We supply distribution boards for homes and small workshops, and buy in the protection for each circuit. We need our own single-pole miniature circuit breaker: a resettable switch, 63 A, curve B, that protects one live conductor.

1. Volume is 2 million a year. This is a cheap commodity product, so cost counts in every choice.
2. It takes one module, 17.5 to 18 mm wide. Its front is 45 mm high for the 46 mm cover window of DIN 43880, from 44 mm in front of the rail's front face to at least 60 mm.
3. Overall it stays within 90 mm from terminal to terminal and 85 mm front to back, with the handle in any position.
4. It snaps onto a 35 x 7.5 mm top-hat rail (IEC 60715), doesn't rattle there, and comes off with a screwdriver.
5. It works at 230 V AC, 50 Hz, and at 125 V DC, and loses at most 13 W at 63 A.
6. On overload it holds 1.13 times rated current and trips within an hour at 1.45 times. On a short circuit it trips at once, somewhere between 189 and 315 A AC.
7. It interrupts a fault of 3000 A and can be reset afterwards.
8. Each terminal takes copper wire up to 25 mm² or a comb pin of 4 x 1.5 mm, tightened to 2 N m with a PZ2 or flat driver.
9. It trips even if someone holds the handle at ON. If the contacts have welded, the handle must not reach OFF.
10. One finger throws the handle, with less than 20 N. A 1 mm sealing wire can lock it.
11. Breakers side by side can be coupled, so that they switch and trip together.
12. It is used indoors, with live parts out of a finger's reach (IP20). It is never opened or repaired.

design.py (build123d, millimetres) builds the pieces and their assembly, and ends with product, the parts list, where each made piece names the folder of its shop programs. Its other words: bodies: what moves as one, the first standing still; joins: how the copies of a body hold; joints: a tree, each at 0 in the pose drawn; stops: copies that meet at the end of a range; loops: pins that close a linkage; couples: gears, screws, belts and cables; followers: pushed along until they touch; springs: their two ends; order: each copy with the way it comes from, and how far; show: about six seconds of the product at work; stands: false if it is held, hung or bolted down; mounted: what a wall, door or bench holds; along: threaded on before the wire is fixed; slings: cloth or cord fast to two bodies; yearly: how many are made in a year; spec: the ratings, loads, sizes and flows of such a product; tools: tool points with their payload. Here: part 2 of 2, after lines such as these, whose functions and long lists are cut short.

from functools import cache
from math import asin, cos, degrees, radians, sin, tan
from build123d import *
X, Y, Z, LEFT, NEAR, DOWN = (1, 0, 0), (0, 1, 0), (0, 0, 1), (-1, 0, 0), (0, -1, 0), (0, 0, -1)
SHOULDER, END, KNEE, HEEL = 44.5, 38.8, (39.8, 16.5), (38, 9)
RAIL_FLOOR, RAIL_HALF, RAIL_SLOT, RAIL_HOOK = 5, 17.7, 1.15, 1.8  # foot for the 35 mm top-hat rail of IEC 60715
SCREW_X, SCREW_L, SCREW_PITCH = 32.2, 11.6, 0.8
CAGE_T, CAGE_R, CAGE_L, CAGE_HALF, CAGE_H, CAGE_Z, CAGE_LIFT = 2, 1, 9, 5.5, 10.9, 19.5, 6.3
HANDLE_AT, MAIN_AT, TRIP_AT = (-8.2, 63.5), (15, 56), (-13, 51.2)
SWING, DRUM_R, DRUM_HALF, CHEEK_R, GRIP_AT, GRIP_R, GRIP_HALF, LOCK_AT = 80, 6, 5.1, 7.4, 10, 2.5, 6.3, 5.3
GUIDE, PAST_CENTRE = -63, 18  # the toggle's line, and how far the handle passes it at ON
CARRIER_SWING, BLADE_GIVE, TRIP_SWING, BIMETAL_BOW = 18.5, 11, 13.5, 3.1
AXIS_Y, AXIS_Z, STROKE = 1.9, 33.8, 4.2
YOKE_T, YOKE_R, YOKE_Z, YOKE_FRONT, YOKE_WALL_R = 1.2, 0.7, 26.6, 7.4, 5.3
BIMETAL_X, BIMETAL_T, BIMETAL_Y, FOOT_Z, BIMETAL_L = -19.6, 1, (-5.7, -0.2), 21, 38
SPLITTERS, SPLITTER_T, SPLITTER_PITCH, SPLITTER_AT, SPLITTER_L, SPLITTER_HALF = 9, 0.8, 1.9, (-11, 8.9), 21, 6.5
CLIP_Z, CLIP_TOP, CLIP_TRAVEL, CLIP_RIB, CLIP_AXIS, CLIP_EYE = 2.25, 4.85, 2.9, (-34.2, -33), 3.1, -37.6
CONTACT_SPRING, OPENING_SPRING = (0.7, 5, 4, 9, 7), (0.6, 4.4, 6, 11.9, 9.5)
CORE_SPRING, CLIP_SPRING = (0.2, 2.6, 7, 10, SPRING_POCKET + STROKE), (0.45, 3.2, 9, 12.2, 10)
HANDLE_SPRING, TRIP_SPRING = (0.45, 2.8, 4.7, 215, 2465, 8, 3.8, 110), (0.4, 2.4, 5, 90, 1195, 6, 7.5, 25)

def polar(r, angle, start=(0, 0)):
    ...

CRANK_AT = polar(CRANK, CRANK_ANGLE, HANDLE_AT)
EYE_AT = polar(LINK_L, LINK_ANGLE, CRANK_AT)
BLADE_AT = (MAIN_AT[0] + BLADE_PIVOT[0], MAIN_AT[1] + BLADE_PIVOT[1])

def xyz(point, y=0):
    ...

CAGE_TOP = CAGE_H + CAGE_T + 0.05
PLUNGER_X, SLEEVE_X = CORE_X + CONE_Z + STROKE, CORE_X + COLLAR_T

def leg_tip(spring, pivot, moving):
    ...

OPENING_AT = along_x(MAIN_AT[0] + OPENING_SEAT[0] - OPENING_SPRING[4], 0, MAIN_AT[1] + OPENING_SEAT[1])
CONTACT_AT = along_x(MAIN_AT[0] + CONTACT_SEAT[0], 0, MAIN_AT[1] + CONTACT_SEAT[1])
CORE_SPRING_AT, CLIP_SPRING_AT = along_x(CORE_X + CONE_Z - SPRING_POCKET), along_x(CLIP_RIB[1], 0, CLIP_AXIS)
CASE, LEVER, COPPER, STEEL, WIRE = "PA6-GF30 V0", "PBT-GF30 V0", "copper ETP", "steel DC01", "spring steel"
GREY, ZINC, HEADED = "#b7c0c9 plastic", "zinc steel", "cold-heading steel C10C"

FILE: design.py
MADE = {
    "Base": (CASE, GREY), "Cover": (CASE, GREY), "Handle": (CASE, "#1569b0 plastic"), "Rail clip": ("acetal (POM)", "#8d959e plastic"),
    "Latch": (CASE, "white plastic"), "Trip lever": (LEVER, "white plastic"), "Carrier": (LEVER, "#a8403a plastic"), "Sleeve": (LEVER, "#e6dfc8 plastic"),
    "Link": ("stainless spring steel 301", "stainless steel"), "Moving contact": (COPPER, "silver"), "Fixed contact": (COPPER, "silver"),
    "Contact tip": ("silver contact AgSnO2", "silver"), "Load terminal": (COPPER, "tin"), "Arc runner": (STEEL, "copper"), "Yoke": (STEEL, "copper"),
    "Terminal screw": ("bolt steel 23MnB4", "brass"),
    "Coil": (COPPER, "copper"),
    "Cage": (STEEL, ZINC), "Apron": (STEEL, ZINC), "Bimetal": ("bimetal strip steel", "steel"),
    "Fixed core": (HEADED, ZINC), "Plunger": (HEADED, ZINC), "Striker": ("stainless steel 304", "stainless steel"), "Splitter plate": (STEEL, "nickel"),
    "Arc cheek": ("vulcanised fibre", "#b8322c plastic"), "Magnet": ("magnet SmCo", "nickel"), "Liner": ("ceramic steatite", "white"),
    **{f"{name} spring": (WIRE, "steel") for name in ("Handle", "Trip", "Contact", "Opening", "Core", "Clip")}}
THREADS = {name: {"threads": [{"male": male, "d": 5, "pitch": SCREW_PITCH, "from": [0, 0, z0], "to": [0, 0, z1]}]}
           for name, male, z0, z1 in (("Terminal screw", True, -SCREW_L, -SCREW_PITCH), ("Cage", False, CAGE_H - CAGE_T / 2, CAGE_TOP + CAGE_T / 2))}


def hinge(name, on, at, axis=Y, **more):
    return {"name": name, "type": "hinge", "on": on, "moves": name, "at": at, "axis": axis, **more}


def slide(name, at, axis, travel, **more):
    return {"name": name, "type": "slide", "on": "frame", "moves": name, "at": at, "axis": axis, "range": [0, travel], **more}


def pressing(copy, place, spring, first, second):
    return {"copy": copy, "from": [first, list(place.position)], "to": [second, list(place.position + (spring[4], 0, 0))]}


def put(*copies, way=NEAR, travel=25, **more):
    return {"put": list(copies), "from": way, "travel": travel, **more}


def copies(name, count):
    return [f"{name}-{i + 1}" for i in range(count)]


product = {
    "name": "Single-pole miniature circuit breaker B63",
    "yearly": 2000000,
    "pieces": {
        **{name: {"folder": name.lower().replace(" ", "_"), "material": material, "finish": finish, **THREADS.get(name, {})} for name, (material, finish) in MADE.items()},
        "Case rivet": {"bought": "tubular rivet 3 x 0.5 x 15, DIN 7340, steel", "material": "mild steel", "finish": "nickel", "grams": 0.5},
        "Shoulder rivet": {"bought": "tubular rivet 2 x 0.3 x 15, DIN 7340, steel", "material": "mild steel", "finish": "nickel", "grams": 0.2},
        "Pivot pin": {"bought": "ISO2338 2x14"}, "Drive pin": {"bought": "ISO2338 2x14"}, "Blade pin": {"bought": "ISO2338 2x6"},
        "Calibration screw": {"bought": "ISO4026 M2.5x6"}, "Calibration nut": {"bought": "ISO4032 M2.5"},  # locked with lacquer once set
        **{name: {"bought": "round braided copper cord 6 mm2, DIN 46440", "material": "braided copper cord", "finish": "copper", "grams": grams}
           for name, grams in (("Contact braid", 1.9), ("Bimetal braid", 1.4), ("Terminal braid", 1.2))}},
    "bodies": {"frame": ["Base-1"], "handle": ["Handle-1"], "link": ["Link-1"], "latch": ["Latch-1"], "carrier": ["Carrier-1", "Drive pin-1", "Blade pin-1"],
               "contact": ["Moving contact-1"], "trip": ["Trip lever-1"], "bimetal": ["Bimetal-1", "Bimetal braid-1"], "plunger": ["Plunger-1", "Striker-1"], "clip": ["Rail clip-1"],
               **{f"screw {i}": [f"Terminal screw-{i}"] for i in (1, 2)}, **{f"cage {i}": [f"Cage-{i}", f"Apron-{i}"] for i in (1, 2)}},
    "joins": [*[["Carrier-1", pin, "overmould"] for pin in ("Drive pin-1", "Blade pin-1")], *[[pin, "Base-1", "press"] for pin in copies("Pivot pin", 3)],
              ["Sleeve-1", "Yoke-1", "press"], ["Striker-1", "Plunger-1", "press"], ["Fixed core-1", "Sleeve-1", "press"],  # striker and core are knurled
              ["Contact tip-1", "Fixed contact-1", "solder"], ["Arc runner-1", "Fixed contact-1", "solder"],
              ["Terminal braid-1", "Bimetal-1", "solder"], ["Bimetal braid-1", "Bimetal-1", "solder"],  # these four are resistance brazed with silver
              *[[f"Apron-{i}", f"Cage-{i}", "weld"] for i in (1, 2)],
              ["Yoke-1", "Bimetal-1", "weld"], ["Terminal braid-1", "Load terminal-1", "weld"], ["Bimetal braid-1", "Coil-1", "weld"],
              ["Contact braid-1", "Coil-1", "weld"], ["Contact braid-1", "Moving contact-1", "weld"],  # resistance welded
              *[[plate, cheek, "press"] for plate in copies("Splitter plate", SPLITTERS) for cheek in copies("Arc cheek", 2)],  # the shells keep the cheeks on the tabs
              *[[rivet, shell, "stake"] for rivet in copies("Case rivet", 4) + copies("Shoulder rivet", 2) for shell in ("Base-1", "Cover-1")]],
    "joints": [
        hinge("handle", "frame", xyz(HANDLE_AT), range=[0, SWING]),
        hinge("link", "handle", xyz(CRANK_AT)),
        hinge("latch", "link", xyz(EYE_AT), range=[-24, 36]),
        hinge("carrier", "frame", xyz(MAIN_AT), NEAR, range=[0, CARRIER_SWING]),
        hinge("contact", "carrier", xyz(BLADE_AT), range=[0, BLADE_GIVE]),
        hinge("trip", "frame", xyz(TRIP_AT), range=[0, TRIP_SWING]),
        hinge("bimetal", "frame", [BIMETAL_X + BIMETAL_T / 2, -3, YOKE_Z - YOKE_T / 2], range=[0, BIMETAL_BOW], flexes="Bimetal-1", holds_by="load", after={"handle": SWING}),
        slide("plunger", [PLUNGER_X, AXIS_Y, AXIS_Z], LEFT, STROKE, after={"handle": SWING}),
        slide("clip", [CLIP_RIB[1], 0, CLIP_AXIS], LEFT, CLIP_TRAVEL),
        *[hinge(f"screw {i}", "frame", [s * SCREW_X, 0, SHOULDER], DOWN, range=[0, 360 * CAGE_LIFT / SCREW_PITCH]) for i, s in ((1, -1), (2, 1))],
        *[slide(f"cage {i}", [s * SCREW_X, 0, CAGE_Z], Z, CAGE_LIFT) for i, s in ((1, -1), (2, 1))]],
    "loops": [{"type": "slot", "between": ["frame", "link"], "at": xyz(EYE_AT, 5), "axis": Y, "along": xyz(polar(1, GUIDE))}],
    "followers": [{"joint": "trip", "between": ["Trip lever-1", "Striker-1", "Bimetal-1"], "toward": -1},
                  {"joint": "latch", "between": ["Latch-1", "Trip lever-1", "Base-1"], "toward": -1},
                  {"joint": "carrier", "between": ["Drive pin-1", "Latch-1"], "toward": -1},
                  {"joint": "contact", "between": ["Moving contact-1", "Contact tip-1", "Striker-1"], "toward": -1}],
    "couples": [{"follows": f"cage {i}", "drive": f"screw {i}", "ratio": SCREW_PITCH / 360, "between": [f"Cage-{i}", f"Terminal screw-{i}"]} for i in (1, 2)],
    "stops": [{"joint": "handle", "at": 0, "between": ["Handle-1", "Base-1"]}, {"joint": "handle", "at": SWING, "between": ["Handle-1", "Base-1"]},
              {"joint": "plunger", "at": 0, "between": ["Plunger-1", "Sleeve-1"]}, {"joint": "plunger", "at": STROKE, "between": ["Plunger-1", "Fixed core-1"]},
              *[{"joint": "clip", "at": at, "between": ["Rail clip-1", "Base-1"]} for at in (0, CLIP_TRAVEL)]],
    "slings": [["Contact braid-1", "frame", "contact"], ["Bimetal braid-1", "frame", "bimetal"]],
    "springs": [pressing("Opening spring-1", OPENING_AT, OPENING_SPRING, "frame", "carrier"), pressing("Contact spring-1", CONTACT_AT, CONTACT_SPRING, "carrier", "contact"),
                pressing("Core spring-1", CORE_SPRING_AT, CORE_SPRING, "frame", "plunger"), pressing("Clip spring-1", CLIP_SPRING_AT, CLIP_SPRING, "frame", "clip"),
                *[{"copy": copy, "from": ["frame", leg_tip(spring, at, False)], "to": [body, leg_tip(spring, at, True)]}
                  for copy, spring, at, body in (("Handle spring-1", HANDLE_SPRING, HANDLE_AT, "handle"), ("Trip spring-1", TRIP_SPRING, TRIP_AT, "trip"))]],
    "order": [
        put("Base-1"), put("Magnet-1"), put("Liner-1"),
        *[{"group": f"clamp{i}", "steps": [put(f"Cage-{i}"), put(f"Apron-{i}", way=DOWN)]} for i in (1, 2)],  # welded before they go in
        {"group": "line", "steps": [put("Fixed contact-1"), put("Contact tip-1", way=LEFT), put("Arc runner-1"),
                                    put("@clamp2", way=X), put("Terminal screw-2", way=Z)]},
        put("@line"),
        {"group": "stack", "steps": [put("Arc cheek-1"), put(*copies("Splitter plate", SPLITTERS)), put("Arc cheek-2")]},
        put("@stack"),
        {"group": "calibration", "steps": [put("Calibration nut-1"), put("Calibration screw-1", way=LEFT)]},
        put("@calibration"),
        put(*copies("Pivot pin", 3)),
        put("Trip spring-1"), put("Trip lever-1"),
        {"group": "blade", "steps": [put("Moving contact-1"), put("Contact braid-1")]},
        {"group": "carrier", "steps": [put("Carrier-1"), put("Drive pin-1", "Blade pin-1"),  # they leave the mould as one
                                       put("@blade"), put("Contact spring-1", way=Y)]},
        {"group": "solenoid", "steps": [put("Sleeve-1"), put("Plunger-1", way=LEFT), put("Striker-1", way=X, travel=40), put("Core spring-1", way=LEFT), put("Fixed core-1", way=LEFT)]},
        {"group": "release", "steps": [put("Yoke-1"), put("Bimetal-1", way=LEFT), put("Terminal braid-1", way=LEFT), put("Load terminal-1", way=LEFT),
                                       put("Coil-1", way=Z), put("Bimetal braid-1"), put("@solenoid", way=X, travel=40),
                                       put("@carrier"),  # its braid is welded to the coil before the solenoid goes in, and hangs aside for it
                                       put("@clamp1", way=LEFT), put("Terminal screw-1", way=Z)]},
        put("@release"), put("Opening spring-1"), put("Latch-1"), put("Handle spring-1"), put("Handle-1"), put("Link-1"),
        {"group": "clip", "steps": [put("Rail clip-1"), put("Clip spring-1", way=Z)]},
        put("@clip"), put("Cover-1"), put(*copies("Case rivet", 4), *copies("Shoulder rivet", 2))],
    "show": [{"move": move, "seconds": seconds} for move, seconds in [
        ({"screw 1": 720, "screw 2": 720}, 1), ({"handle": SWING}, 1.2),
        ({"plunger": STROKE}, 0.5), ({"handle": 0}, 0.6), ({"plunger": 0}, 0.3),
        ({"handle": SWING}, 1), ({"bimetal": BIMETAL_BOW}, 0.8), ({"handle": 0}, 0.6), ({"bimetal": 0}, 0.3)]],
    "stands": False, "mounted": ["Base-1"],
    "spec": {"volts": 230, "volts_dc": 125, "amps": 63, "hz": 50, "ka": 3, "watts_lost": 7.5, "ip": 20, "grams": 107, "size": [80.6, 17.8, 74],
             "mates": [["Base-1", "DIN foot", [0, 0, RAIL_FLOOR], Z], ["Cage-1", "comb terminal"], ["Cage-2", "comb terminal"]],
             "swap": {"pull": Z, "grip": "Base-1", "release": "clip", "live": False, "tools": True}}}
